**Hand-over note: hand folder for roofing crews**

I visited a roofing and cladding contractor who makes trim in site containers. He needs a hand-operated sheet metal folder: a machine that clamps a sheet and folds up its edge. There is no power on site. Other crews want the same, so plan for 300 a year.

**Work**
- Sheets 2,500 mm along the fold, 1,250 mm wide, up to 25 kg. Most are 0.45 mm steel; the thickest is 1.0 mm at 400 MPa.
- Folds to at least 135 degrees, with the angle shown and repeatable. A full-length fold should be even within 2 degrees.
- Sheets pass right through and are carried to at least 600 mm behind the fold. Folded work needs a 75 mm opening.
- Repeat gauging of flanges from 25 to 400 mm.
- The crews' roller cutter needs our 56 mm guide profile along the machine.

**People**
- One person folds 0.45 mm with at most 250 N. Two may share 1.0 mm, at most 500 N each.
- Sheet height 850 to 1,100 mm.
- The clamp must not fall shut when let go.

**Place**
- Damp, unheated containers. At most 3.4 m long and 400 kg. With loose parts off, it goes lengthwise through an 800 mm doorway.
- It stands free for 0.45 mm work. It may be fixed down for thicker sheet; their drilling jig sets M8 anchors in pairs, 100 mm apart.

**Us**
- Works cost: 3,000 euros at most.
- We are a steel fabrication and machining shop. We have no foundry, and no press that bends a 3 m plate.

## Design

## What a full-length fold asks

The plastic moment of the thickest sheet is 400 × 1.0² / 4 × 2,500 = 250,000 N mm, or 250 N m. The leaf presses on the sheet about 19 mm from the bend line, so leaf and clamp are forced apart with 250,000 / 19 = 13 kN, spread along the sheet. For 0.45 mm the moment is only 51 N m.

Three things follow. The long members must stay straight under 13 kN, the clamp must hold it without effort, and the operators need a long lever.

I design for 150 degrees of swing, to leave room for springback beyond the 135 asked. The clamping beam's nose, and what lies on it, must then fit in the remaining 30 degrees.

## Choosing the layout

| Question | Chosen | Alternative | Why it loses |
|---|---|---|---|
| Closing the clamp | Cranks at both ends, joined by one bar | A screw at each end | 75 mm at 5 mm pitch is 15 turns per end, for every sheet |
| Clamping beam | Closed triangle, about 7.1 million mm⁴ | 100 × 100 × 6 square tube, 3.3 million mm⁴ | Bends 5.8 mm under 13 kN over 2,880 mm; the triangle bends 2.7 mm |
| Gripping the leaf | A bow 369 mm below the hinge | The leaf's lower edge, at 171.5 mm | 250 / 0.1715 = 1,460 N, or 730 N each for two people |
| Standing the bed | Splayed legs, with an adjustable tie between their sockets | Upright posts at the ends | Nothing corrects the bed's own bending under the clamp |

At the bow the fold takes 250 / 0.369 = 680 N, about 760 N with friction.

## A clamp that locks and lets sheet through

The beam pivots 272 mm behind the bend line, outside the sheet's width, so the whole sheet passes. It swings 19 degrees, which lifts the nose 90 mm.

Each crank has a 40 mm throw and stops 4.5 degrees past dead centre. There the link's line of pull runs less than 3 mm from the crank pivot, so a straight link would hit it. The link is therefore C-shaped. It passes behind the pivot and rests on a round 28 mm collar, which is the lock.

The fold loads each link with 13 × 272 / 211 / 2 = 8.4 kN; with the clamp's remaining preload I take 9.2 kN. The throat is 30 × 16 mm. Direct pull gives 19 MPa, the C shape about 125 and the sideways offset of the crank pin about 137, so I reckon with 300 MPa. S355 would have little left. The links are 42CrMo4 plate, bought hardened and tempered and milled all over, with no weld.

Two sprung plungers carry the beam. Each spring gives (91 − 65) × 34 = 880 N when locked. Once unlocked, the beam rises until the nose stands 35 mm up, ready for feeding. Pulled fully open, the handle's weight holds it there.

Eccentrics with 3 mm offset set the grip. Nuts on M18 × 1.5 studs set the nose back by 1.5 mm a turn.

## Keeping 2.5 m straight

A beam stiff enough to need no correction would add much mass and cost, so I correct the bending instead:

- The beam is welded with a camber of 2 mm down and 1.2 mm rearward; the locked clamp pulls it straight.
- The leaf's edge bar is milled with a 2 mm crown.
- The bow is both handle and truss, with a turnbuckle. A second, level truss straightens the leaf front to back.
- The tie's turnbuckle crowns the bed.

The bed is two stacked 80 × 80 × 5 tubes under a 98 × 10 strip. The leaf is three 50 × 50 × 4 tubes. Two 400 N gas springs balance most of its weight.

The hinge pins take 6.5 kN each, 9 mm from the cheek. That is 58 N m on a 20 mm journal, or 75 MPa.

## Gauging, reading and cutting

Two front stops slide in sleeves under the bed, from 19 to 467 mm. A collar, clamped on each rod with a spanner, meets the sleeve's front and brings the stop back to its setting after a fold; the lock screw then holds it. At a 25 mm flange 25 − 8 = 17 mm lie between upright and sleeve, and the collar takes 10. A dial with 5 degree marks shows the angle, and a friction-held lever limits it. Three rear arms reach 725 mm behind the bend line. The cutter's profile is screwed on top of the nose bar; the replaceable blade sits in a rebate below.

## Pieces at 300 a year

This volume doesn't pay for castings or dies. Stock is sawn and plate is laser cut. Nothing is cast, and the beam is welded from flat plate, so it needs no 3 m press. The accurate faces of bed, leaf and beam are machined only after welding and stress relief, so they need spare metal and must lie where a long mill can reach.

| Pieces | Material | Process |
|---|---|---|
| Bed, leaf and leg tubes, beam bars | S235 | Sawn, welded; long edges milled |
| Beam floor, face and ribs, foot pads | S235 | Laser cut, welded |
| Cheeks, hinge arms, end plates | S355 | Laser cut; bored, the cheeks and end plates in line after welding |
| Bow halves, ties | S355 | Pipe, rolled or sawn |
| Rear arms, front stops | S355 | Sawn, welded |
| Stop collars | S235 | Sawn from the sleeves' tube, drilled, nut welded on |
| Links, crank pins | 42CrMo4 | Milled; turned |
| Hinge pins, crank pivots, trunnions, eccentrics | C45 | Turned; journals hardened and ground |
| Nose blade | C45 | Sawn, milled, oiled |
| Bushes | Bronze CuSn12 | Turned |
| Lifter plungers | Acetal | Turned |
| Dial, pointer | Stainless 304 | Laser cut |
| Cutter track | Aluminium 6063-T6 | Sawn extrusion, anodised |

Bought parts are the gas springs, ball studs, grease nipples, circlips, rivet nuts, shoulder screws and standard fasteners.

## Order of assembly

1. Weld bed, leaf and beam; relieve and machine them. Weld the legs, weld tie, bow and truss on, and coat.
2. Plug the legs into their sockets. Fit bushes, crank pivots and lifters.
3. Fit hinge arms, pins and leaf; jack the leaf level.
4. Lower the beam onto the lifters and screw in the setback studs.
5. Add gas springs, dial and limiter, then links, handle arms and bar.
6. Slide the collars onto the stops; add stops and rear arms. Set grip, setback, leaf height and trusses on test strips. Mark the bow's turnbuckle in paint where shallow folds in 1.0 mm come out even.

## Check against the brief

| Target | Verdict |
|---|---|
| 2,500 mm of 1.0 mm steel | Edges 2,790 mm or longer; strength to be tested |
| 135 degrees, shown and repeatable | Swing met: 150. Flanges over about 130 mm meet the beam from 140. How well the friction-held limiter repeats is to be tested |
| Even within 2 degrees | Missed for shallow folds in 1.0 mm, where the middle lags about 3 degrees. Estimated at 1.1 by 45 degrees and within 0.8 for 0.45 mm; to be tested. Shallow folds need a tighter setting of the bow's turnbuckle, which the test strips of step 6 have yet to find |
| Sheet passes, carried to 600 mm | Met: 725 mm, on arms 17 mm below the table. A 25 kg sheet's whole weight at their tips gives 250 × 600 / 3 / 1,230 = 41 MPa, against 355 |
| 75 mm opening | Met at the nose: 90 mm. Under the beam's rear edge 58 mm stays free, so a 75 mm upstand can't pass through. I have to ask the contractor whether it must; the beam would then have to swing about 45 degrees instead of 19, on longer cranks |
| Gauge 25 to 400 mm | Range met: 19 to 467 mm. The collars bring the stops back to their setting after each fold; how closely is to be tested |
| 56 mm cutter profile | Width met: 56 mm, along 2,790 mm. Its ribs and beads have yet to be compared with the existing profile's drawing |
| 250 N alone, 500 N each for two | Estimated at 190 and 380 N at the bow's middle, more toward its ends; to be tested |
| Height 850 to 1,100 mm | Met: 964.5 mm |
| Clamp doesn't fall shut | Missed for a gap under 5 mm: from there the beam may not rise again, so the pawl named below must hold it. Above that, to be tested |
| Damp | Coated, plated and greased; the bare blade and lifter springs need oil, as do all blackened parts, such as turnbuckles, studs, lock screws and circlips. To be tested |
| No power on site | Met: worked by hand, without drives |
| 3.4 m long | Met: 3,041 mm over the handle arms |
| 400 kg | Met: the pieces as drawn add up to about 351 kg. The first machine is weighed |
| 800 mm doorway | Met: 140 + 620 = 760 mm over the pads, stops and rear arms off |
| Stands free at 0.45 mm | Estimated to stand 1,190 N at the bow against 190 needed; to be tested |
| M8 anchors, 100 mm apart | Met: two 9 mm holes at that distance in each foot pad |
| 3,000 euros | Not costed. Stock sections, plain bushes and camber in place of a heavier beam serve it; the sum for 300 a year must be made before release |

Trade-offs, and what stays open:

- The feet reach 620 mm back and only 140 mm forward, in tube with 4 mm walls. At 308 mm each way the machine would stand 545 N, and tip backward above about 0.8 mm at full length when a crew forgets the anchors. At 150 degrees the push at the bow has an arm of 369 + 620 / 2 + 966 × 0.866 = 1,516 mm about the rear edge, and the weight of 3,443 N one of about 523. That stands 3,443 × 523 / 1,516 = 1,190 N, against two people's 500 N each. At the start of a fold the pull is forward, 597 mm up, and the machine stands 3,443 × 247 / 597 = 1,420 N. Unanchored it may still slide on a damp floor, as the 760 N for 1.0 mm is 22% of its weight; to be tested.
- The leaf passes the stops only near their 185 mm mark. At other settings they are moved once the sheet is clamped: from below the mark out to it, from above it right out of their sleeves. Without the collars each such fold would lose the setting.
- Changing from 0.45 to 1.0 mm needs spanners on the eccentrics, setback nuts and turnbuckles.
- With the clamp fully open, the bar lies in front of the table, so work may stand out only about 250 mm. Folded work with wider flanges, up to the 400 mm gauged, doesn't clear it: the handle arms must be reshaped, unless the contractor says he never makes such pieces.
- There are no guards. Both handles keep the hands away from the nose only while held; a free hand, or a helper's, can be crushed. The cranks need a pawl that lets the clamp close only while both hands hold grips on the bar; how it protects a helper has to be worked out.

I have yet to draw the pawl in the model that follows; it must be in it before its release.

design.py (build123d, millimetres) builds the pieces and their assembly, and ends with product, the parts list, where each made piece names the folder of its shop programs. Its other words: bodies: what moves as one, the first standing still; joins: how the copies of a body hold; joints: a tree, each at 0 in the pose drawn; after: joints that move first; holds_by: the pair that keeps a setting, or hand, or load; flexible: thin and springy; stops: copies that meet at the end of a range; loops: pins that close a linkage; followers: pushed along until they touch; springs: their two ends; order: each copy with the way it comes from, and how far; show: about six seconds of the product at work; set: formed after fitting; comes_out: pulls right out; carries: the load of its use; yearly: how many are made in a year; spec: the ratings, loads, sizes and flows of such a product; tools: tool points with their payload. Part 1 of 4:

FILE: design.py
"""Manual sheet metal folder for 2500 x 1.0 mm steel: bed on splayed legs, clamping beam on over-centre cranks, folding leaf on gas springs."""

from math import acos, atan, atan2, cos, degrees, hypot, pi, radians, sin, sqrt, tan

from build123d import *


# The bend line is the leaf's hinge axis, along x at y = 0, z = AXIS_Z. A pair (y, h) or a name in _H is measured from it.
# A name in _U is measured outward from the inner face of a cheek. Of two copies the first is the left one.
AXIS_Z = 966
HALF_SPAN = 1440
EDGE_LENGTH = 2800
TABLE_H = -1.5  # on thin sheet, the centre of the nose's tip lies level with the axis
SIDES = (-1, 1)

# Stock: width, height, wall and corner radius of hollow sections; diameter and wall of pipes
BED_TUBE = (80, 80, 5, 8)
LEAF_TUBE = (50, 50, 4, 6)
SOCKET_TUBE = (60, 60, 4, 8)
LEG_TUBE = (50, 50, 4, 7)
BRACE_TUBE = (40, 80, 4, 6)
FOOT_TUBE = (80, 40, 4, 6)
POST_TUBE = (40, 40, 3, 5)
LIFTER_TUBE = (35, 35, 2, 3)
LIGHT_TUBE = (25, 25, 2, 3)
SLEEVE_TUBE = (20, 20, 2, 3)
STOP_TUBE = (15, 15, 2, 3)
PIPE = (26.9, 2.6)
SMALL_PIPE = (21.3, 2.6)
LIGHT_PIPE = (25, 2)
BAR_PIPE = (33.7, 5)  # its weight balances the beam
COPE_D = 27
CORNER_R = 2  # of pieces cut from plate
VENT_D = 4  # lets the air out of tubes that are welded shut

# Plain bearings: bronze bushes 20 E6 x 24 s6, whose bore closes to 20 H8 as they are pressed into their 24 H7 seats
BORE_D, JOURNAL_D, SEAT_D, BUSH_BORE, BUSH_D = 20, 19.96, 24, 20.04, 24.04
END_PLAY = 0.5
GREASE_WAY_D, GREASE_GROOVE_D, GREASE_GROOVE_W = 3, 21, 2
BUSH_LEAD, BUSH_LEAD_DROP, BUSH_BREAK = 1.5, 0.4, 0.3
PIN_CHAMFER = 1

# ISO metric threads: pitch (coarse, but for M18), clearance hole and tap drill by diameter, and the fine pitch of the pins
PITCH, FINE_PITCH = {4: 0.7, 5: 0.8, 6: 1, 8: 1.25, 10: 1.5, 12: 1.75, 16: 2, 18: 1.5}, 1.5
CLEARANCE = {4: 4.5, 5: 5.5, 6: 6.6, 8: 9, 10: 11, 16: 17, 18: 19}
TAP_DRILL, DRILL_POINT = {4: 3.3, 5: 4.2, 6: 5, 8: 6.8, 10: 8.5, 12: 10.2, 16: 14, 18: 16.5, 22: 20.5}, 118
BOLT_THREAD, ADJUSTER_THREAD, NIPPLE_THREAD = 8, 16, 6
CLOSE_HOLE_D = 8.4  # ISO 273 fine, for M8

# Undercuts as depth, width and slope: DIN 76 B behind a thread, by its pitch, and DIN 509 E behind a seat or journal
UNDERCUT, RELIEF, UNDERCUT_R = {1.5: (1.15, 3.8, 30), 2: (1.5, 5, 30)}, (0.3, 2.5, 15), 0.8

# Bed
BED_FRONT, BED_MID, BED_REAR = 37, 77, 117
STRIP_FRONT, STRIP_W, STRIP_T = 0, 98, 10
BED_TOP_H = TABLE_H - STRIP_T
UPPER_TUBE_H = BED_TOP_H - BED_TUBE[1] / 2
BED_BOTTOM_H = BED_TOP_H - 2 * BED_TUBE[1]
BED_BOTTOM_Z = AXIS_Z + BED_BOTTOM_H
WINDOW_LENGTH, WINDOW_MOUTH, WINDOW_END = 40, 62, 38
WINDOW_R = 4  # round corners
CAP_T = 3
REST_X, REST_H, REST_SIZE = 1000, -148, 30  # the hanging leaf lies on two pads
CHEEK_T, EYE_R, EAR_R = 16, 25, 21
CHEEK_FRONT, CHEEK_TOP_H, CHEEK_BOTTOM_H, CHEEK_HEEL, CHEEK_CORNER_H = 23, 2, -101, 132, -24
CHEEK_BLEND_R, EYE_BLEND_R = 18, 8
BEAM_PIVOT = (272, 24.5)
CRANK_PIVOT, PIVOT_THREAD = (67, -55), 20
POST_LENGTH = 208
BED_VENT = (POST_TUBE[0] / 2, (POST_TUBE[0] - BED_TUBE[0]) / 2, -BED_TUBE[1] / 2)  # opens into the left drop post
TAB_T, TAB_W, TAB_FRONT, TAB_LENGTH = 10, 16, -40, 127

# Stand
LEG_ANGLE = 31
FOOT_X, FOOT_FRONT, FOOT_LENGTH = 905, -137, 754  # long to the rear, where a hard fold tips the machine
PAD_W, PAD_LENGTH, PAD_T, PAD_YS = 120, 40, 5, (-120, 600)
ANCHOR_PITCH = 100
FOOT_TOP = PAD_T + FOOT_TUBE[1]
FOOT_BRACE_REACH = 90
SOCKET_MOUTH_Z, LEG_BOLT_Z = 518, 540
SOCKET_HOLE_AT, SOCKET_HOLE_D = (LEG_BOLT_Z - SOCKET_MOUTH_Z) / cos(radians(LEG_ANGLE)), 13
LEG_Y = BED_MID - 1  # the bolt holds the leg against the socket's front wall
BRACE_ANGLE, BRACE_Z = 30, 576
TIE_Z, TIE_BUCKLE_X = 547, 405
GUSSET_ANGLE, GUSSET_X = 45, 455
BUCKLE_GAP, BUCKLE_HEX, BUCKLE_LENGTH = 44, 12, 92  # the gap lies between the two pipe ends
PLUG_D, PLUG_LENGTH, PLUG_COLLAR, PLUG_CHAMFER = 21.4, 30, 4, 0.8

# Rear arms and front stops
REAR_ARM_XS, REAR_ARM_LENGTH, REAR_ARM_H = (-885, 0, 885), 600, -31
FLANGE_W, FLANGE_HEIGHT, FLANGE_T, FLANGE_H, FLANGE_PITCH = 76, 40, 8, -36, 52
FLANGE_BOLT_XS = [x + k * FLANGE_PITCH / 2 for x in REAR_ARM_XS for k in SIDES]
RIVET_NUT_D, RIVET_NUT_LENGTH, RIVET_NUT_BULGE = 11, 16, (14, 2)  # as set in the bed's rear wall
STOP_X, STOP_FACE, STOP_LENGTH, STOP_TOP_H = 660, -177, 600, 19  # the leaf just clears the uprights
PACKER_T, SLEEVE_LENGTH = 10, 125
SLEEVE_H = BED_BOTTOM_H - PACKER_T - SLEEVE_TUBE[1] / 2
STOP_H = SLEEVE_H + 0.5  # the lock screw lifts the rod against the sleeve's top wall
LOCK_Y, LOCK_D, LOCK_STEM, LOCK_LEG, LOCK_BEND, LOCK_BEND_R, LOCK_THREAD = 4, 6, 38, 38, 40, 12, 16
LOCK_TURNS = (60, -10)
SLEEVE_HOLE_AT, SLEEVE_HOLE_D = LOCK_Y - BED_REAR + SLEEVE_LENGTH, 6.6
CORNER_CUT = (0, 45)
COLLAR_LENGTH, COLLAR_Y, COLLAR_SCREW = 10, STOP_FACE + 0.5, 12  # drawn next to the upright, where it leaves the stop its whole range
COLLAR_TRAVEL = BED_REAR - SLEEVE_LENGTH - COLLAR_Y - COLLAR_LENGTH
STOP_SCALE, SCALE_TICK_W, SCALE_TICK_DEPTH = range(30, 461, 10), 1, 0.5
STOP_PARKED, PARK_MARK_D = 185, 4  # the leaf passes within 10 of this setting

# Leaf
LEAF_FRONT, LEAF_SWING = -19, 150
LEAF_MID = LEAF_FRONT + LEAF_TUBE[0] / 2
LEAF_REAR = LEAF_FRONT + LEAF_TUBE[0]
EDGE_BAR = (18, 20)
EDGE_CROWN = 2  # by which the bar's ends lie under its middle
LEAF_TUBE_HS = [TABLE_H - EDGE_BAR[1] - LEAF_TUBE[1] * (k + 0.5) for k in range(3)]
LEAF_BOTTOM_H = LEAF_TUBE_HS[2] - LEAF_TUBE[1] / 2
SHORT_TUBE_LENGTH, SHORT_TUBE_BEVEL = 2410, 60
ARM_U, ARM_T, ARM_BACK, TOE_FRONT, TOE_TOP_H, TOE_BOTTOM_H = -1, 16, 22, -15, -111, -124
BLOCK_W, BLOCK_T, BLOCK_LENGTH, BLOCK_H = 30, 16, 80, -68
LEAF_CAP_T = 6
LEAF_LENGTH = 2 * (HALF_SPAN + ARM_U - BLOCK_W - LEAF_CAP_T)
LEAF_VENT = (LEAF_LENGTH / 2, LEAF_TUBE[0] / 2, 0)
ARM_MID_U = ARM_U - ARM_T / 2
LEAF_BOLT_HS, LEAF_SLOT = (-39, -97), 13
LEAF_SLOTS = [((BLOCK_W - ARM_T) / 2, h - BLOCK_H) for h in LEAF_BOLT_HS]
JACK_Y = -7.5
OIL_HOLE_ANGLE, OIL_CUP_D = 65, 7  # up from the rear of the hinge arm's eye
BOW_H, BOW_R, BOW_STRAIGHT, BOW_ARC = -369, 2800, 60, 24
STRUT_AT, STRUT_ANGLE = 3.5, 30  # degrees along the bow's arc, and from the upright
STRUT_COPE = 90 - STRUT_ANGLE - STRUT_AT
TRUSS_HALF, TRUSS_END_Y, TRUSS_SLANT, TRUSS_BEND_R = 438, 4, 14, 75
TRUSS_APEX_Y = TRUSS_END_Y + TRUSS_HALF * tan(radians(TRUSS_SLANT))
TRUSS_FLAT, TRUSS_TAPER, TRUSS_SLIT = 30, 30, 0.4  # its ends are pressed shut
TRUSS_VENT_AT = 200
TRUSS_PLATE, TRUSS_PLATE_T = 40, 10
TRUSS_FOOT, TRUSS_FOOT_X = (70, 40, 6), 410
TRUSS_H = LEAF_BOTTOM_H - TRUSS_FOOT[2] - LIGHT_PIPE[0] / 2
TRUSS_STUD = 110

# Hinge pins, dial and limiter
HINGE_THREAD, HINGE_WASHER_T, HINGE_AF, HINGE_HEX, HINGE_STUB = 22, 3, 30, 8, 18
HINGE_REACH, HINGE_SHOULDER = CHEEK_T - ARM_U + ARM_T, HINGE_WASHER_T + HINGE_HEX
STUB_THREAD, STUB_HOLE_D, STUB_LAND = 20, 20.3, 1.5  # the land centres the dial or the limiter
DIAL_U = CHEEK_T + HINGE_SHOULDER
DIAL_R, DIAL_T, DIAL_HUB_R, DIAL_LEAN, DIAL_CORNER_R, DIAL_ZERO, DIAL_STEP = 70, 2, 17, 10, 4, 16, 5
TICK_R, TICK_W, TICK_DEPTH = 69, 0.5, 0.3
TICKS = [(270 - DIAL_ZERO - fold, 9 if fold % 10 else 14) for fold in range(0, LEAF_SWING + 1, DIAL_STEP)]  # angle and length
POINTER_T, POINTER_LENGTH, POINTER_HUB_R, POINTER_TIP, POINTER_LEAN = 1, 52, 9, 1.6, 40
LIMITER_T, LIMITER_REACH, LIMITER_HUB_R, LIMITER_TIP_R, LIMITER_ANGLE = 6, 70, 19, 11, 171
LIMITER_PIN_D, LIMITER_PIN_LENGTH, LIMITER_SPIGOT, LIMITER_HOLE_D = 18, 45, 12, 12.2

# Gas springs: rod 10, tube 22, 400 N, on M8 studs with balls of 10
UPPER_BALL, LOWER_BALL = (9, -70), (-28, -371)
BALL_D, BALL_STAND, BALL_THREAD, BALL_HEX, BALL_NECK_D = 10, 16, 14, 5, 6
CUP_D, CUP_BORE, CUP_MOUTH, CUP_NECK_D = 16, 10.06, 8.6, 11
GAS_TUBE_D, GAS_TUBE_START, GAS_TUBE_END, GAS_TUBE_EDGE_R = 22, 16, 247, 2
GAS_CRIMP_AT, GAS_CRIMP_R, GAS_CRIMP_DEPTH = 23, 1.5, 1
GAS_ROD_D, GAS_GUIDE_D, GAS_ROD_START, GAS_ROD_LENGTH = 10, 10.1, 21, 210

# Clamping beam: a closed triangle of floor, back and face, with a bar inside its heel and its ridge, and the nose bar welded along its front
END_PLATE_U, END_PLATE_T = -10, 12
BEAM_LENGTH = 2 * (HALF_SPAN + END_PLATE_U - END_PLATE_T)
BEAM_FRONT, BEAM_BACK, BEAM_BOTTOM_H, BEAM_TOP_H = 100, 218, 38, 170
BEAM_T, FLOOR_T, BACK_W = 6, 10, 130
BACK_Y, FLOOR_TOP_H = BEAM_BACK - BEAM_T, BEAM_BOTTOM_H + FLOOR_T
FLOOR_W = BACK_Y - BEAM_FRONT
HEEL_BAR, RIDGE_BAR, RIDGE_LAND = (30, 20), (25, 40), 6  # the two chords that resist the lift of the nose
BEAM_CAMBER = (1.2, -2)  # rearward and downward in the middle, as welded; the locked clamp pulls the beam straight, as it is drawn
FACE_FOOT, FACE_BEVEL = (102, FLOOR_TOP_H), 1  # the lower edge is bevelled to lie on the floor
FACE_RUN, FACE_RISE = BACK_Y - RIDGE_LAND - FACE_FOOT[0], BEAM_TOP_H - FLOOR_TOP_H
FACE_W, FACE_SLOPE, FACE_ANGLE = hypot(FACE_RUN, FACE_RISE), FACE_RISE / FACE_RUN, degrees(atan2(FACE_RISE, FACE_RUN))
RIB_XS, RIB_CLIP, RIB_GAP = range(-1000, 1001, 400), 12, 6
END_PLATE_OUTLINE = [(33, BEAM_BOTTOM_H), (221, BEAM_BOTTOM_H), (221, 177), (205, 177), (33, 76)]
NAME_PLATE, NAME_PLATE_UP, NAME_SCREW_PITCH, NAME_THREAD = (225, 78, 1), 116, (213, 66), 4
SETBACK_U, SETBACK_FRONT, SETBACK_LENGTH, SETBACK_AF, SETBACK_FACE_D = -17, 174, 65, 27, 22
SETBACK_THREAD = 18
SETBACK_STUD, SETBACK_GRIP, SETBACK_TAP_DEPTH = 90, 27, 30  # the stud's length, and how far it goes into its sleeve
TRUNNION_D, TRUNNION_LENGTH, TRUNNION_AF, TRUNNION_PLAY = 34, 30, 24, 2
TRUNNION_THREAD, TRUNNION_TAP_DEPTH, TRUNNION_WASHER_D = 6, 12, 27

# Nose: the blade is screwed into a rebate under the steel nose bar, and the cutter's track lies on top of the bar. All lie within the 30 degrees that a full fold leaves.
NOSE_LENGTH = 2790
NOSE_SCREW_XS, BLADE_SCREW_Y = range(-1300, 1301, 200), 64
NOSE_Y, NOSE_H, NOSE_R, NOSE_ANGLE = -0.5, TABLE_H + 0.15, 1, 20  # set for 0.45 sheet, which takes up the play of the bearings and stretches the links
BLADE_W, BLADE_T, BLADE_BEVEL, BLADE_SEAT_T = 75, 15, 39, 9
BLADE_STEP_AT, BLADE_STEP = 17, 1.5
BLADE_LAND, BLADE_RELIEF = 12, 1  # only the land behind the tip bears on the sheet, whatever its thickness
TRACK_LIP, TRACK_SLOPE, TRACK_W = (42, 21.5), 29, 56
TRACK_RIBS, TRACK_RIB_START, TRACK_RIB_PITCH, TRACK_RIB_W, TRACK_RIB_HEIGHT = 6, 16, 4, 2, 1.2
TRACK_BEADS, TRACK_BEAD_R = (1, 53), 1.5
TRACK_DEPTH, TRACK_WALL, TRACK_FLOOR, TRACK_FRONT = 10, 3, 2, 39
TRACK_HOLLOWS, TRACK_HOLLOW_R = ((1, 33), (47, 53)), 2  # from and to, up the slope
TRACK_SCREW_XS, TRACK_SCREW_AT, TRACK_THREAD, TRACK_SLOT_W = range(-1200, 1201, 400), 40, 5, 8.4  # the nuts slide into a slot
NOSE_BAR, NOSE_BAR_START, NOSE_BAR_FRONT, NOSE_BAR_LENGTH = (70, 20), -8, 43, 2780  # a flat bar at the track's slope
REBATE_Y, REBATE_H = NOSE_Y + BLADE_W, NOSE_H + BLADE_SEAT_T

# Clamp
ECCENTRIC_STEM, ECCENTRICITY, ECCENTRIC_AF = (58, 58), 3, 36
ECCENTRIC_THREAD, ECCENTRIC_STEM_LENGTH, ECCENTRIC_TAP_DEPTH = 20, 33, 16
LINK_TOP = (ECCENTRIC_STEM[0] + ECCENTRICITY, ECCENTRIC_STEM[1])
CRANK_THROW, CRANK_LEAN, THROW_LEAN = 40, -4, -1.5  # the lean of the block and of its throw: locked, the cranks stand 4.5 degrees past dead centre
FEED_SWING, HANDLE_SWING, BEAM_SWING = 80, 135, 19  # the handle with the beam at rest on its lifters, and fully open
LINK_BOTTOM = (CRANK_PIVOT[0] + CRANK_THROW * sin(radians(THROW_LEAN)), CRANK_PIVOT[1] - CRANK_THROW * cos(radians(THROW_LEAN)))
LINK_U, LINK_T, LINK_EYE_R, LINK_BACK = 33, 16, 21, 111
LINK_SHOULDER_R, LINK_HEEL_R, LINK_THROAT_R = 30, 22, 18
BOSS_D, BOSS_T, LINK_WASHER_D, LINK_THREAD = 38, 10, 38, 10
BOSS_U, LINK_HUB = LINK_U - LINK_T - BOSS_T / 2, LINK_T + BOSS_T  # the middle of the boss, and the length of the upper eye
OPEN_STOP, OPEN_STOP_U, OPEN_STOP_D, OPEN_STOP_LENGTH = (97.9, -95.1), 22, 8, 20  # the crank block meets this pin when the beam is fully open
PIVOT_AF, PIVOT_HEX, PIVOT_STEM = 24, 7, 40
COLLAR_D = 28  # the clamp's stop, behind the pivot's hexagon and wider than its corners
PIVOT_SHANK, ECCENTRIC_SHANK, SHANK_PLAY = 15, 9, 0.04  # plain shanks in reamed holes
PIN_SEAT_D, PIN_FIT_D, PIN_SEAT_DEPTH, PIN_LEAD = 28, 28.04, 9, 0.5  # 28 s6 in the link's 28 H7
PIN_THREAD, PIN_TAP_DEPTH, PIN_MOUTH_D = 12, 18, 14.5  # the mouth clears the screw's head
PIN_HOLE_D, PIN_COUNTERSINK_D = 18, 27.4  # the wide hole leaves a ring for the pin to bear on
ECCENTRIC_SHOULDER, ECCENTRIC_END = LINK_U - LINK_HUB - END_PLAY - END_PLATE_U, LINK_U + END_PLAY - END_PLATE_U
CRANK_U, CRANK_T, CRANK_FRONT, CRANK_BACK, CRANK_END, CRANK_CHAMFER = 54, 20, -40, 20, 21, 4
LINK_MID_U, CRANK_MID_U = LINK_U - LINK_T / 2, CRANK_U - CRANK_T / 2
JOURNAL_U = CRANK_U - CRANK_T - END_PLAY
PIVOT_SHOULDER = JOURNAL_U - CHEEK_T
WASHER_T, CIRCLIP_T, GROOVE_D, GROOVE_W, PIN_END_U = 3, 1.2, 19, 1.3, 61  # DIN 471 groove for a 20 shaft
GROOVE_U = CRANK_U + WASHER_T
HANDLE_Y, HANDLE_KNEE, HANDLE_BEND, HANDLE_REACH, HANDLE_RETURN, HANDLE_BEND_R = -43, 105, 52, 310, 190, 80
HANDLE_HEEL = -CRANK_THROW - CRANK_END
HANDLE_X = HALF_SPAN + CRANK_U + sqrt((PIPE[0] / 2) ** 2 - (HANDLE_Y - CRANK_FRONT) ** 2)  # the arm lies along the crank block's front edge
BAR_LENGTH, BAR_PIN_X, BAR_PIN_D, BAR_PIN_LENGTH = 2770, 1350, 6, 32
BAR_SOCKET_D, BAR_SOCKET_DEPTH = 27.4, 75  # takes pipe at its largest, 5 further in than drawn
STUD_ALONG, STUD_D, STUD_LENGTH = 175, 6, 8
HANDLE_CAP_D = 21.4  # shuts the heel of each arm

# Lifters: a sprung plunger inside each cheek carries the beam by its end plate, so that the nose comes down only when the bar is pushed
LIFTER_U, LIFTER_Y, LIFTER_TOP_H, LIFTER_FLOOR_T = -LIFTER_TUBE[0] / 2, 140, -2, 8
LIFTER_WIRE, LIFTER_SPRING_D, LIFTER_COILS, LIFTER_FREE, LIFTER_FITTED = 4.5, 28, 9.5, 91, 65
LIFTER_SCREW_D, LIFTER_SCREW, LIFTER_SCREW_THREAD = 10, 90, 13  # ISO 7379: diameter and length of the shoulder, length of the M8 thread
PLUNGER_D, PLUNGER_FLANGE_D, PLUNGER_FLANGE_T, PLUNGER_DOME, PLUNGER_TAP_DEPTH = 16, 30, 6, 1, 16
LIFTER_STROKE, LIFTER_SPARE = LIFTER_SCREW - LIFTER_FITTED - LIFTER_FLOOR_T, 2  # the spare stroke is for setting the grip
LIFTER_LENGTH = LIFTER_FITTED + PLUNGER_FLANGE_T + LIFTER_STROKE
LIFTER_FLOOR_H = LIFTER_TOP_H - LIFTER_LENGTH
PLUNGER_H = LIFTER_FLOOR_H + LIFTER_FITTED
PLUNGER_LENGTH = BEAM_BOTTOM_H - PLUNGER_H

# MIG beads that stay in view: radius of the crown, width at the root of a groove, lengths and places
BEAD_R, BEAD_ROOT = 5, 1.5
STITCH_LENGTH, LONG_STITCH_LENGTH, CHEEK_BEAD_LENGTH, CAP_BEAD_LENGTH = 38, 45, 20, 62
BED_STITCH_XS, LEAF_STITCH_XS = range(-1400, 1401, 100), (range(-1320, 1321, 120), range(-1200, 1201, 100))
EDGE_STITCH_XS, BEAM_STITCH_XS = range(-1200, 1201, 240), range(-1200, 1201, 200)

# ISO fasteners: across flats, and the height of a bolt's head, a nut and a thin nut
ACROSS_FLATS = {5: 8, 6: 10, 8: 13, 10: 16, 12: 18, 16: 24, 18: 27, 20: 30}
HEAD = {6: 4, 8: 5.3, 10: 6.4, 12: 7.5}
NUT = {6: 5.2, 12: 10.8, 16: 14.8, 20: 18}
THIN_NUT = {5: 2.5, 8: 4, 16: 8, 18: 9, 20: 10}
HEX_FACE = 0.95  # the round face of a hexagon, as a share of its width across flats
SMALL_WASHER_T, ROD_LEAD = 1.6, 0.6
LEG_BOLT, JACK_SCREW, TRACK_SCREW, BLADE_SCREW, PIN_SCREW, NIPPLE_STEM = 20, 25, 25, 20, 20, 5.5  # lengths
SUNK_HEAD, COUNTERSINK_D = {8: 17.92, 12: 26.88}, 18.4  # ISO 10642, and the countersink for M8

ON_BASE = (Align.CENTER, Align.CENTER, Align.MIN)
HANGING = (Align.CENTER, Align.CENTER, Align.MAX)


# ---------------------------------------------------------------- Places


def polar(origin, length, angle):
    """The point at that length and angle from origin, in a plane."""
    return origin[0] + length * cos(radians(angle)), origin[1] + length * sin(radians(angle))


def spot(side, u, at=(0, 0)):
    """A point at one end of the machine."""
    return side * (HALF_SPAN + u), at[0], AXIS_Z + at[1]


def outward(side, u, at=(0, 0)):
    """For turned pieces at an end: z points outward, x to the rear."""
    return Plane(spot(side, u, at), x_dir=(0, 1, 0), z_dir=(side, 0, 0)).location


def inward(side, u, at=(0, 0)):
    return outward(side, u, at) * Rot(180, 0, 0)


def rearward(x, y, z):
    return Pos(x, y, z) * Rot(-90, 0, 0)


def forward(x, y, z):
    return Pos(x, y, z) * Rot(90, 0, 0)


def centred(length, y, h):
    """For a length of stock that lies along the machine."""
    return Pos(-length / 2, y, AXIS_Z + h)


def both(place, y):
    """A place on the right, and before it the same turned about the upright through (0, y)."""
    return [Pos(0, y, 0) * Rot(0, 0, 180) * Pos(0, -y, 0) * place, place]


def member(start, end, start_face=None, end_face=None, across=(0, 1, 0)):
    """A sawn member between two faces, given by their normals: its place, its length, and mitre and bevel of each cut."""
    way = Vector(end) - Vector(start)
    plane = Plane(start, x_dir=way, z_dir=way.cross(Vector(across)))
    normals = [Vector(face) if face else way for face in (start_face, end_face)]
    cuts = [tuple(-degrees(atan(n.dot(a) / n.dot(plane.x_dir))) for a in (plane.y_dir, plane.z_dir)) for n in normals]
    return {"place": plane.location, "size": (way.length, *cuts)}


def leg_x(z):
    """The centre line of the right leg."""
    return FOOT_X - (z - FOOT_TOP) * tan(radians(LEG_ANGLE))


def foot_brace(side):
    """At 45 degrees in the leaning plane of the leg."""
    front, top = LEG_Y - LEG_TUBE[0] / 2, FOOT_TOP + FOOT_BRACE_REACH * cos(radians(LEG_ANGLE))
    return member((side * FOOT_X, front - FOOT_BRACE_REACH, FOOT_TOP), (side * leg_x(top), front, top), LEVEL, (0, 1, 0), (LEG_FACE[0], 0, side * LEG_FACE[2]))


def stitches(y, h, xs):
    return [Pos(x, y, AXIS_Z + h) for x in xs]


def stitched(tube, y, h, xs):
    """On the front, then on the rear of two stacked tubes that meet at (y, h)."""
    return [place * Rot(turn, 0, 0) * Pos(0, -tube[0] / 2, 0) for turn in (0, 180) for place in stitches(y, h, xs)]


def under_face(h):
    """The point at that height on the inside of the beam's face."""
    return FACE_FOOT[0] + FACE_BEVEL / sin(radians(FACE_ANGLE)) + (h - FLOOR_TOP_H) / FACE_SLOPE, h


def on_lifter(side, h):
    return spot(side, LIFTER_U, (LIFTER_Y, h))


def on_scale(setting):
    """The place along a stop rod that lies under the leaf's front face at that setting."""
    return setting + LEAF_FRONT + STOP_TUBE[1] / 2


LEVEL = (0, 0, 1)
LEG_FACE = (cos(radians(LEG_ANGLE)), 0, sin(radians(LEG_ANGLE)))
SOCKET_HALF = SOCKET_TUBE[1] / 2 / cos(radians(LEG_ANGLE))
LEG = member((FOOT_X, LEG_Y, FOOT_TOP), (leg_x(BED_BOTTOM_Z), LEG_Y, BED_BOTTOM_Z), LEVEL, LEVEL)
SOCKET = member((leg_x(SOCKET_MOUTH_Z), BED_MID, SOCKET_MOUTH_Z), (leg_x(BED_BOTTOM_Z), BED_MID, BED_BOTTOM_Z), LEVEL, LEVEL)
BRACE_X = leg_x(BRACE_Z) + SOCKET_HALF
BRACE = member((BRACE_X, BED_MID, BRACE_Z), (BRACE_X + (BED_BOTTOM_Z - BRACE_Z) / tan(radians(BRACE_ANGLE)), BED_MID, BED_BOTTOM_Z), LEG_FACE, LEVEL)
BRACE_VENT = (BRACE["size"][0] / 2, 0, -BRACE_TUBE[1] / 2)
TIE_HALF = leg_x(TIE_Z) - SOCKET_HALF
SHORT_TIE = member((TIE_BUCKLE_X + BUCKLE_GAP / 2, BED_MID, TIE_Z), (TIE_HALF, BED_MID, TIE_Z), None, LEG_FACE)
LONG_TIE = member((TIE_BUCKLE_X - BUCKLE_GAP / 2, BED_MID, TIE_Z), (-TIE_HALF, BED_MID, TIE_Z), None, (-LEG_FACE[0], 0, LEG_FACE[2]))
GUSSET_RISE = (TIE_HALF - GUSSET_X) / (1 / tan(radians(GUSSET_ANGLE)) + tan(radians(LEG_ANGLE)))
GUSSET = member((GUSSET_X, BED_MID, TIE_Z), (leg_x(TIE_Z + GUSSET_RISE) - SOCKET_HALF, BED_MID, TIE_Z + GUSSET_RISE), LEVEL, LEG_FACE)
STRUT_X, STRUT_H = polar((BOW_STRAIGHT, BOW_H + BOW_R), BOW_R, STRUT_AT - 90)
STRUT = member((STRUT_X, LEAF_MID, AXIS_Z + STRUT_H), (STRUT_X + (LEAF_BOTTOM_H - STRUT_H) * tan(radians(STRUT_ANGLE)), LEAF_MID, AXIS_Z + LEAF_BOTTOM_H), LEVEL, LEVEL)
TRUSS_CENTRE_Y = TRUSS_APEX_Y - TRUSS_BEND_R / cos(radians(TRUSS_SLANT))
TRUSS_SEAT_Y = TRUSS_CENTRE_Y + sqrt((TRUSS_BEND_R - LIGHT_PIPE[0] / 2) ** 2 - (ADJUSTER_THREAD / 2 - ROD_LEAD) ** 2)  # where the M16 stud meets the inside of the bend
ON_AXIS = Pos(0, 0, AXIS_Z)
ON_FACE = ON_AXIS * Pos(0, *FACE_FOOT) * Rot(FACE_ANGLE, 0, 0) * Pos(0, 0, -FACE_BEVEL)
OFF_FACE = [0, -sin(radians(FACE_ANGLE)), cos(radians(FACE_ANGLE))]
ON_CRANK = ON_AXIS * Pos(0, *CRANK_PIVOT) * Rot(CRANK_LEAN, 0, 0)
CRANK_SEATS = [(0, 0), polar((0, 0), CRANK_THROW, THROW_LEAN - CRANK_LEAN - 90)]
BAR_AT = polar((HANDLE_Y, HANDLE_KNEE), HANDLE_REACH, 90 - HANDLE_BEND)
ON_SLOPE = Pos(0, *TRACK_LIP) * Rot(TRACK_SLOPE, 0, 0)
TRACK_FIXINGS = [ON_SLOPE * Pos(x, TRACK_SCREW_AT, -TRACK_DEPTH) for x in TRACK_SCREW_XS]  # on top of the nose bar
OIL_HOLE = Rot(OIL_HOLE_ANGLE - 90, 0, 0) * Pos(0, 0, EYE_R)
SCALE_TICKS = [(on_scale(setting), 4 if setting % 50 else 8) for setting in STOP_SCALE]  # place and length
NOSE_TOP = polar((NOSE_R, NOSE_R), NOSE_R, 90 + NOSE_ANGLE)
BLADE_STEP_T = NOSE_TOP[1] + (BLADE_STEP_AT - NOSE_TOP[0]) * tan(radians(NOSE_ANGLE))
BLADE_SLOPE = [(BLADE_BEVEL, BLADE_T), (BLADE_STEP_AT, BLADE_STEP_T + BLADE_STEP), (BLADE_STEP_AT, BLADE_STEP_T), NOSE_TOP]
LIMITER_PIN_AT = polar((0, 0), LIMITER_REACH, 270 - LIMITER_ANGLE)
NAME_SCREWS = [(a * NAME_SCREW_PITCH[0] / 2, b * NAME_SCREW_PITCH[1] / 2) for a in SIDES for b in SIDES]
BED_SEAM = stitched(BED_TUBE, BED_MID, BED_TOP_H - BED_TUBE[1], BED_STITCH_XS)
UPPER_SEAM, LOWER_SEAM = (stitched(LEAF_TUBE, LEAF_MID, h - LEAF_TUBE[1] / 2, xs) for h, xs in zip(LEAF_TUBE_HS, LEAF_STITCH_XS))
EDGE_SEAM = stitches(LEAF_FRONT, TABLE_H - EDGE_BAR[1], EDGE_STITCH_XS)
BEAM_SEAM = stitches(*FACE_FOOT, BEAM_STITCH_XS)


def gas_balls(side):
    """The centres of the lower and the upper ball."""
    return Vector(spot(side, TAB_T + BALL_STAND, LOWER_BALL)), Vector(spot(side, ARM_U + BALL_STAND, UPPER_BALL))


def on_gas_ball(side, end):
    """At the lower (0) or upper (1) ball: z runs along the spring toward the other, x outward."""
    balls = gas_balls(side)
    way = (balls[1 - end] - balls[end]).normalized()
    return Plane(balls[end], x_dir=Vector(side, 0, 0) - way * (side * way.X), z_dir=way).location


# ---------------------------------------------------------------- Stock


def box_section(width, height, wall, radius):
    with BuildSketch() as section:
        RectangleRounded(width, height, radius)
        RectangleRounded(width - 2 * wall, height - 2 * wall, radius - wall, mode=Mode.SUBTRACT)
    return section.sketch


def pipe_section(d, wall):
    with BuildSketch() as section:
        Circle(d / 2)
        Circle(d / 2 - wall, mode=Mode.SUBTRACT)
    return section.sketch


def flat_section(width, height):
    with BuildSketch() as section:
        Rectangle(width, height)
    return section.sketch


def sawn(section, length, start=(0, 0), end=(0, 0)):
    """Stock along x from 0 to length; start and end are the mitre and bevel of the saw cuts."""
    spare = 100
    with BuildPart() as stock:
        extrude(Plane.YZ.offset(-spare) * section, amount=length + 2 * spare)
        for x, (mitre, bevel), keep in ((0, start, Keep.TOP), (length, end, Keep.BOTTOM)):
            split(bisect_by=Plane((x, 0, 0), z_dir=(1, -tan(radians(mitre)), -tan(radians(bevel)))), keep=keep)
    return stock.part


def vented(stock, size, place):
    """A sawn box section with a vent through the wall at that place."""
    with BuildPart() as tube:
        add(sawn(box_section(*stock), *size))
        with Locations(place):
            Hole(VENT_D / 2, stock[2])
    return tube.part


def coped(pipe, size, angle):
    """A sawn pipe whose start is notched to sit on a 26.9 pipe that crosses it at that angle."""
    with BuildPart() as tube:
        add(sawn(pipe_section(*pipe), *size))
        Cylinder(COPE_D / 2, 150, rotation=(0, 90 + angle, 0), mode=Mode.SUBTRACT)
    return tube.part


def hexagon(across, z0, z1, lower_face=None):
    """A hexagon with its corners turned off at 30 degrees at both ends, down to a round face."""
    face, past = HEX_FACE * across / 2, across / sqrt(3) + 0.1
    lower, slope = lower_face / 2 if lower_face else face, tan(radians(30))
    with BuildPart() as prism:
        with BuildSketch(Plane.XY.offset(z0)):
            RegularPolygon(across / 2, 6, major_radius=False)
        extrude(amount=z1 - z0)
        with BuildSketch(Plane.XZ):
            Polygon((0, z0), (lower, z0), (past, z0 + (past - lower) * slope), (past, z1 - (past - face) * slope), (face, z1), (0, z1), align=None)
        revolve(axis=Axis.Z, mode=Mode.INTERSECT)
    return prism.part


def corners(sketch, *points):
    """The sketch's vertices that lie nearest to these points."""
    return [sketch.vertices().sort_by_distance((*p, 0))[0] for p in points]


def rim(part, end):
    """The outer edge of a turned piece's lowest (0) or highest (-1) face."""
    return part.faces().filter_by(Plane.XY).sort_by(Axis.Z)[end].outer_wire().edges()


def undercut_outline(d, shoulder, way, form):
    """Its start, the foot of its slope and its corner, as (r, z); the pin stands out from the shoulder toward +z (way 1) or -z."""
    depth, width, slope = form
    return [(d / 2, shoulder + way * width), (d / 2 - depth, shoulder + way * (width - depth / tan(radians(slope)))), (d / 2 - depth, shoulder)]


def stepped(d, shoulder, end, form, lead=0):
    """One step of a turned pin along z: undercut at its shoulder, and chamfered by lead at its end."""
    way = 1 if end > shoulder else -1
    start, foot, (root, _) = undercut_outline(d, shoulder, way, form)
    floor, wall = (root, shoulder + way * UNDERCUT_R), (root + UNDERCUT_R, shoulder)
    tip = [(d / 2 - lead, end), (d / 2, end - way * lead)] if lead else [(d / 2, end)]
    with BuildPart() as step:
        with BuildSketch(Plane.XZ):
            with BuildLine():
                Polyline(wall, (0, shoulder), (0, end), *tip, start, foot, floor)
                TangentArc(floor, wall, tangent=(0, -way))
            make_face()
        revolve(axis=Axis.Z)
    return step.part


def stem(d, pitch, shoulder, end):
    """An outside thread, chamfered to its root."""
    return stepped(d, shoulder, end, UNDERCUT[pitch], UNDERCUT[pitch][0])


def journal(shoulder, end):
    return stepped(JOURNAL_D, shoulder, end, RELIEF, PIN_CHAMFER)


def fitted_stem(d, shank, length):
    """Below z = 0: a plain shank that fits a reamed hole, then a fine thread for the nut."""
    with BuildPart() as bolt:
        add(stepped(d - SHANK_PLAY, 0, -shank, RELIEF))
        add(stem(d, FINE_PITCH, -shank, -length))
    return bolt.part


def drill_depth(d, tap_depth):
    return tap_depth + 3 * PITCH[d]


def blind_thread(d, depth):
    """A tapped hole from z = 0 downward, with the rest of its drilling."""
    core, floor = TAP_DRILL[d] / 2, -drill_depth(d, depth)
    with BuildPart() as hole:
        with BuildSketch(Plane.XZ):
            Polygon((0, 0), (d / 2, 0), (d / 2, -depth), (core, -depth), (core, floor), (0, floor - core / tan(radians(DRILL_POINT / 2))), align=None)
        revolve(axis=Axis.Z)
    return hole.part


# ---------------------------------------------------------------- Bed


def make_upper_bed_tube():
    """A window at each end admits a spanner to the nut of the crank pivot."""
    with BuildPart() as tube:
        add(sawn(box_section(*BED_TUBE), 2 * HALF_SPAN))
        with BuildSketch(Plane.XZ):
            with Locations(Location((0, 0), -90), Location((2 * HALF_SPAN, 0), 90)):
                Polygon((-WINDOW_MOUTH / 2, 0), (WINDOW_MOUTH / 2, 0), (WINDOW_END / 2, WINDOW_LENGTH), (-WINDOW_END / 2, WINDOW_LENGTH), align=None)
            fillet(vertices().filter_by_position(Axis.X, 1, 2 * HALF_SPAN - 1), WINDOW_R)
        extrude(amount=BED_TUBE[0], mode=Mode.SUBTRACT)
        with BuildSketch(Plane.XZ):
            with Locations([(HALF_SPAN + x, REAR_ARM_H - UPPER_TUBE_H) for x in FLANGE_BOLT_XS]):
                Circle(RIVET_NUT_D / 2)  # for the rear arms
        extrude(amount=-BED_TUBE[0], mode=Mode.SUBTRACT)
    return tube.part


def make_lower_bed_tube():
    return vented(BED_TUBE, [2 * HALF_SPAN], Pos(BED_VENT) * Rot(180, 0, 0))


def make_bed_strip():
    """Its top and its front edge are milled straight on the welded bed."""
    return sawn(flat_section(STRIP_W, STRIP_T), EDGE_LENGTH)


def make_cheek():
    """Carries the hinge pin in its eye, the crank pivot, and the beam's trunnion in its ear.
    Its outer face, on which the pins seat, and these three holes are machined on the welded bed, in line with the other cheek's."""
    ear_front, rear = BEAM_PIVOT[0] - EAR_R, BEAM_PIVOT[0] + EAR_R
    with BuildPart() as cheek:
        with BuildSketch(Plane.YZ) as outline:
            Polygon((0, CHEEK_TOP_H), (0, -EYE_R), (CHEEK_FRONT, -EYE_R), (CHEEK_FRONT, CHEEK_BOTTOM_H), (CHEEK_HEEL, CHEEK_BOTTOM_H),
                    (rear, CHEEK_CORNER_H), (rear, BEAM_PIVOT[1]), (ear_front, BEAM_PIVOT[1]), (ear_front, CHEEK_TOP_H), align=None)
            Circle(EYE_R)
            with Locations(BEAM_PIVOT):
                Circle(EAR_R)
            fillet(corners(outline, (CHEEK_FRONT, -EYE_R), (ear_front, CHEEK_TOP_H)), CHEEK_BLEND_R)
            fillet(corners(outline, (EYE_R, CHEEK_TOP_H)), EYE_BLEND_R)
            fillet(corners(outline, (rear, CHEEK_CORNER_H), (CHEEK_FRONT, CHEEK_BOTTOM_H)), CORNER_R)
        extrude(amount=CHEEK_T / 2, both=True)
        with Locations(Plane.YZ):
            Hole(HINGE_THREAD / 2)
            with Locations(CRANK_PIVOT):
                Hole(PIVOT_THREAD / 2)
            with Locations(BEAM_PIVOT):
                Hole(SEAT_D / 2)
        with Locations((0, *BEAM_PIVOT)):
            Cylinder(NIPPLE_THREAD / 2, EAR_R + 1, align=ON_BASE, mode=Mode.SUBTRACT)  # M6 for a DIN 71412 nipple
    return cheek.part


def make_bed_cap():
    height = CHEEK_BOTTOM_H - BED_BOTTOM_H
    with BuildPart() as cap:
        with BuildSketch(Plane.YZ) as outline:
            Rectangle(BED_TUBE[0], height, align=(Align.CENTER, Align.MIN))
            fillet(outline.vertices().group_by(Axis.Y)[0], BED_TUBE[3])
        extrude(amount=CAP_T / 2, both=True)
    return cap.part


def make_leaf_rest():
    with BuildPart() as rest:
        with BuildSketch():
            RectangleRounded(REST_SIZE, REST_SIZE, CORNER_R)
        extrude(amount=BED_FRONT - LEAF_REAR)
    return rest.part


def make_drop_post():
    return sawn(box_section(*POST_TUBE), POST_LENGTH)


def make_spring_tab():
    with BuildPart() as tab:
        with BuildSketch(Plane.YZ):
            with Locations((TAB_FRONT + TAB_LENGTH / 2, 0)):
                RectangleRounded(TAB_LENGTH, TAB_W, CORNER_R)
            with Locations((LOWER_BALL[0], 0)):
                Circle(BOLT_THREAD / 2, mode=Mode.SUBTRACT)  # M8 for the gas spring's ball stud
        extrude(amount=TAB_T / 2, both=True)
    return tab.part


# ---------------------------------------------------------------- Stand


def make_right_socket():
    with BuildPart() as socket:
        add(sawn(box_section(*SOCKET_TUBE), *SOCKET["size"]))
        with BuildSketch(Plane.XZ):
            with Locations((SOCKET_HOLE_AT, 0)):
                Circle(SOCKET_HOLE_D / 2)
        extrude(amount=-SOCKET_TUBE[0], mode=Mode.SUBTRACT)
    return socket.part


def make_left_socket():
    with BuildPart() as socket:
        mirror(make_right_socket(), Plane.XZ)
    return socket.part


def make_brace():
    return vented(BRACE_TUBE, BRACE["size"], Pos(BRACE_VENT) * Rot(180, 0, 0))


def make_long_tie():
    return sawn(pipe_section(*PIPE), *LONG_TIE["size"])


def make_short_tie():
    return sawn(pipe_section(*PIPE), *SHORT_TIE["size"])


def make_gusset():
    return coped(LIGHT_PIPE, GUSSET["size"], GUSSET_ANGLE)


def make_plug():
    """Welded into a pipe's end, and tapped M16 for a turnbuckle."""
    with BuildPart() as plug:
        Cylinder(PLUG_D / 2, PLUG_LENGTH, align=ON_BASE)
        Cylinder(PIPE[0] / 2, PLUG_COLLAR, align=HANGING)
        chamfer(rim(plug, 0) + rim(plug, -1), PLUG_CHAMFER)
        Hole(ADJUSTER_THREAD / 2)
    return plug.part


def make_left_hand_plug():
    return make_plug()


def make_turnbuckle():
    """M16, right-handed toward +z and left-handed toward -z."""
    with BuildPart() as buckle:
        add(hexagon(ACROSS_FLATS[ADJUSTER_THREAD], -BUCKLE_HEX / 2, BUCKLE_HEX / 2))
        for side in SIDES:
            add(stem(ADJUSTER_THREAD, PITCH[ADJUSTER_THREAD], side * BUCKLE_HEX / 2, side * BUCKLE_LENGTH / 2))
    return buckle.part


def make_leg():
    return sawn(box_section(*LEG_TUBE), *LEG["size"])


def make_foot():
    return sawn(box_section(*FOOT_TUBE), FOOT_LENGTH)


def make_left_foot_brace():
    return sawn(box_section(*LIGHT_TUBE), *foot_brace(-1)["size"])


def make_right_foot_brace():
    return sawn(box_section(*LIGHT_TUBE), *foot_brace(1)["size"])


def make_foot_pad():
    with BuildPart() as pad:
        with BuildSketch():
            RectangleRounded(PAD_W, PAD_LENGTH, CORNER_R)
            with GridLocations(ANCHOR_PITCH, 0, 2, 1):
                Circle(CLEARANCE[BOLT_THREAD] / 2, mode=Mode.SUBTRACT)  # for M8 floor anchors
        extrude(amount=PAD_T)
    return pad.part


# ---------------------------------------------------------------- Rear arms and front stops


def make_rear_arm():
    return sawn(box_section(*LIGHT_TUBE), REAR_ARM_LENGTH)


def make_arm_flange():
    with BuildPart() as flange:
        with BuildSketch():
            RectangleRounded(FLANGE_W, FLANGE_HEIGHT, CORNER_R)
            with Locations([(side * FLANGE_PITCH / 2, FLANGE_H - REAR_ARM_H) for side in SIDES]):
                Circle(CLEARANCE[BOLT_THREAD] / 2, mode=Mode.SUBTRACT)
        extrude(amount=FLANGE_T)
    return flange.part


def make_stop_packer():
    return sawn(flat_section(SLEEVE_TUBE[0], PACKER_T), BED_TUBE[0])


def make_stop_sleeve():
    with BuildPart() as sleeve:
        add(sawn(box_section(*SLEEVE_TUBE), SLEEVE_LENGTH))
        with Locations((SLEEVE_HOLE_AT, 0, 0)):
            Cylinder(SLEEVE_HOLE_D / 2, SLEEVE_TUBE[1], align=HANGING, mode=Mode.SUBTRACT)
    return sleeve.part


def make_stop_collar():
    """Clamped on the rod in front of the sleeve, it brings the stop back to its setting."""
    with BuildPart() as collar:
        add(sawn(box_section(*SLEEVE_TUBE), COLLAR_LENGTH))
        with Locations((COLLAR_LENGTH / 2, 0, 0)):
            Cylinder(SLEEVE_HOLE_D / 2, SLEEVE_TUBE[1], align=HANGING, mode=Mode.SUBTRACT)
    return collar.part


def make_stop_rod():
    """Its scale is read at the leaf's front face; at the round mark the leaf swings past the upright."""
    with BuildPart() as rod:
        add(sawn(box_section(*STOP_TUBE), STOP_LENGTH, start=CORNER_CUT))
        with BuildSketch(Plane.XY.offset(STOP_TUBE[1] / 2)):
            for x, length in SCALE_TICKS:
                with Locations((x, 0)):
                    SlotOverall(length, SCALE_TICK_W, rotation=90)
            with Locations((on_scale(STOP_PARKED), 0)):
                Circle(PARK_MARK_D / 2)
        extrude(amount=-SCALE_TICK_DEPTH, mode=Mode.SUBTRACT)
    return rod.part


def make_stop_upright():
    return sawn(box_section(*STOP_TUBE), STOP_TOP_H - STOP_H, start=CORNER_CUT)

def make_lock_screw():
    """A bent rod, threaded M6 at the tip, which is its origin."""
    knee = (0, -LOCK_STEM)
    with BuildPart() as screw:
        with BuildLine(Plane.XZ) as path:
            FilletPolyline((0, 0), knee, polar(knee, LOCK_LEG, LOCK_BEND - 90), radius=LOCK_BEND_R)
        with BuildSketch():
            Circle(LOCK_D / 2)
        sweep(path=path.line)
        chamfer(screw.faces().filter_by(GeomType.PLANE).edges(), ROD_LEAD)
    return screw.part


# ---------------------------------------------------------------- Leaf


def make_edge_bar():
    """Its top, which folds the sheet, is milled on the welded leaf, with a crown that makes up for what the leaf sags at capacity."""
    width, height = EDGE_BAR
    left, right = [(x, height / 2 - EDGE_CROWN) for x in (0, EDGE_LENGTH)]
    with BuildPart() as bar:
        with BuildSketch(Plane.XZ):
            with BuildLine():
                Polyline(left, (0, -height / 2), (EDGE_LENGTH, -height / 2), right)
                ThreePointArc(right, (EDGE_LENGTH / 2, height / 2), left)
            make_face()
        extrude(amount=width / 2, both=True)
    return bar.part


def make_leaf_tube():
    return vented(LEAF_TUBE, [LEAF_LENGTH], rearward(*LEAF_VENT))


def make_short_leaf_tube():
    return sawn(box_section(*LEAF_TUBE), SHORT_TUBE_LENGTH, (0, -SHORT_TUBE_BEVEL), (0, SHORT_TUBE_BEVEL))


def make_leaf_cap():
    with BuildPart() as cap:
        with BuildSketch():
            RectangleRounded(LEAF_TUBE[0], 2 * LEAF_TUBE[1], LEAF_TUBE[3])
        extrude(amount=LEAF_CAP_T)
    return cap.part


def make_leaf_block():
    """Its slots let the jack screw set the height of the leaf. They and its rear face are milled on the welded leaf."""
    with BuildPart() as block:
        with BuildSketch(Plane.XZ):
            Rectangle(BLOCK_W, BLOCK_LENGTH)
            with Locations(LEAF_SLOTS):
                SlotOverall(LEAF_SLOT, CLEARANCE[BOLT_THREAD], rotation=90, mode=Mode.SUBTRACT)
        extrude(amount=BLOCK_T / 2, both=True)
    return block.part


def make_hinge_arm():
    with BuildPart() as arm:
        with BuildSketch(Plane.YZ) as outline:
            Polygon((0, 0), (0, TOE_TOP_H), (TOE_FRONT, TOE_TOP_H), (TOE_FRONT, TOE_BOTTOM_H), (ARM_BACK, TOE_BOTTOM_H), (EYE_R, 0), align=None)
            Circle(EYE_R)
            fillet(corners(outline, (0, TOE_TOP_H), (0, -EYE_R), (TOE_FRONT, TOE_TOP_H), (TOE_FRONT, TOE_BOTTOM_H), (ARM_BACK, TOE_BOTTOM_H)), CORNER_R)
        extrude(amount=ARM_T / 2, both=True)
        with Locations(Plane.YZ):
            Hole(SEAT_D / 2)
            with Locations(UPPER_BALL):
                Hole(BOLT_THREAD / 2)  # M8 for the gas spring's ball stud
        with Locations(Plane.XZ):
            with Locations([(0, h) for h in LEAF_BOLT_HS]):
                Hole(BOLT_THREAD / 2)
        with Locations((0, JACK_Y, TOE_BOTTOM_H)):
            Cylinder(BOLT_THREAD / 2, TOE_TOP_H - TOE_BOTTOM_H, align=ON_BASE, mode=Mode.SUBTRACT)
        with Locations(OIL_HOLE):
            CounterSinkHole(GREASE_WAY_D / 2, OIL_CUP_D / 2, EYE_R, 90)
    return arm.part


def make_bow_half():
    """Rolled pipe, cut off where it meets the underside of the leaf."""
    with BuildPart() as bow:
        with BuildLine(Plane.XZ) as path:
            Line((BUCKLE_GAP / 2, 0), (BOW_STRAIGHT, 0))
            CenterArc((BOW_STRAIGHT, BOW_R), BOW_R, -90, BOW_ARC)
        sweep(Plane.YZ.offset(BUCKLE_GAP / 2) * pipe_section(*PIPE), path=path.line)
        split(bisect_by=Plane.XY.offset(LEAF_BOTTOM_H - BOW_H), keep=Keep.BOTTOM)
    return bow.part


def make_bow_strut():
    return coped(SMALL_PIPE, STRUT["size"], STRUT_COPE)


def make_truss_pipe():
    """Bent to a flat V; both ends are pressed shut, flush with its top."""
    d, wall = LIGHT_PIPE
    width = pi * (d - wall) / 2 + wall
    end = Plane((TRUSS_HALF, TRUSS_END_Y, 0), x_dir=(*polar((0, 0), 1, -90 - TRUSS_SLANT), 0), z_dir=(*polar((0, 0), 1, 180 - TRUSS_SLANT), 0))
    shut, full = end.offset(TRUSS_FLAT), end.offset(TRUSS_FLAT + TRUSS_TAPER)
    with BuildSketch() as pressed:
        with Locations((0, d / 2 - wall)):
            SlotOverall(width, 2 * wall)
    with BuildSketch() as slit:
        with Locations((0, d / 2 - wall)):
            SlotOverall(width - 2 * wall, TRUSS_SLIT)
    with BuildPart() as truss:
        with BuildLine() as path:
            FilletPolyline(full.origin, (0, TRUSS_APEX_Y), (-full.origin.X, full.origin.Y), radius=TRUSS_BEND_R)
        sweep(full * pipe_section(d, wall), path=path.line)
        with BuildPart() as tail:
            extrude(end * pressed.sketch, amount=TRUSS_FLAT)
            for narrow, radius, mode in ((pressed, d / 2, Mode.ADD), (slit, d / 2 - wall, Mode.SUBTRACT)):
                with BuildSketch(full) as mouth:
                    Circle(radius)
                loft([shut * narrow.sketch, mouth.sketch], mode=mode)
        mirror(tail.part, Plane.YZ)
        with Locations(end.offset(TRUSS_VENT_AT).origin):
            Cylinder(VENT_D / 2, d, align=HANGING, mode=Mode.SUBTRACT)
    return truss.part


def make_truss_foot():
    return sawn(flat_section(*TRUSS_FOOT[1:]), TRUSS_FOOT[0])


def make_truss_plate():
    with BuildPart() as plate:
        with BuildSketch():
            with Locations((0, -TRUSS_PLATE / 2)):
                RectangleRounded(TRUSS_PLATE, TRUSS_PLATE, CORNER_R)
            with Locations((0, TRUSS_H - LEAF_BOTTOM_H)):
                Circle(CLEARANCE[ADJUSTER_THREAD] / 2, mode=Mode.SUBTRACT)
        extrude(amount=TRUSS_PLATE_T)
    return plate.part


def make_truss_sleeve():
    """The truss nut bears on its rear end."""
    return sawn(pipe_section(*PIPE), LEAF_TUBE[0] - TRUSS_PLATE_T)


def make_hinge_pin():
    """Screwed into the cheek from outside; z = 0 is the cheek's outer face. Its stub carries the dial or the limiter."""
    with BuildPart() as pin:
        add(hexagon(HINGE_AF, HINGE_WASHER_T, HINGE_SHOULDER))
        add(stem(HINGE_THREAD, FINE_PITCH, HINGE_WASHER_T, -CHEEK_T))
        with Locations((0, 0, -HINGE_REACH)):
            Cylinder(JOURNAL_D / 2, HINGE_REACH - CHEEK_T / 2, align=ON_BASE)
        chamfer(rim(pin, 0), PIN_CHAMFER)
        with Locations((0, 0, HINGE_SHOULDER)):
            Cylinder(STUB_THREAD / 2, STUB_LAND, align=ON_BASE)
        add(stem(STUB_THREAD, FINE_PITCH, HINGE_SHOULDER + STUB_LAND, HINGE_SHOULDER + HINGE_STUB))
    return pin.part
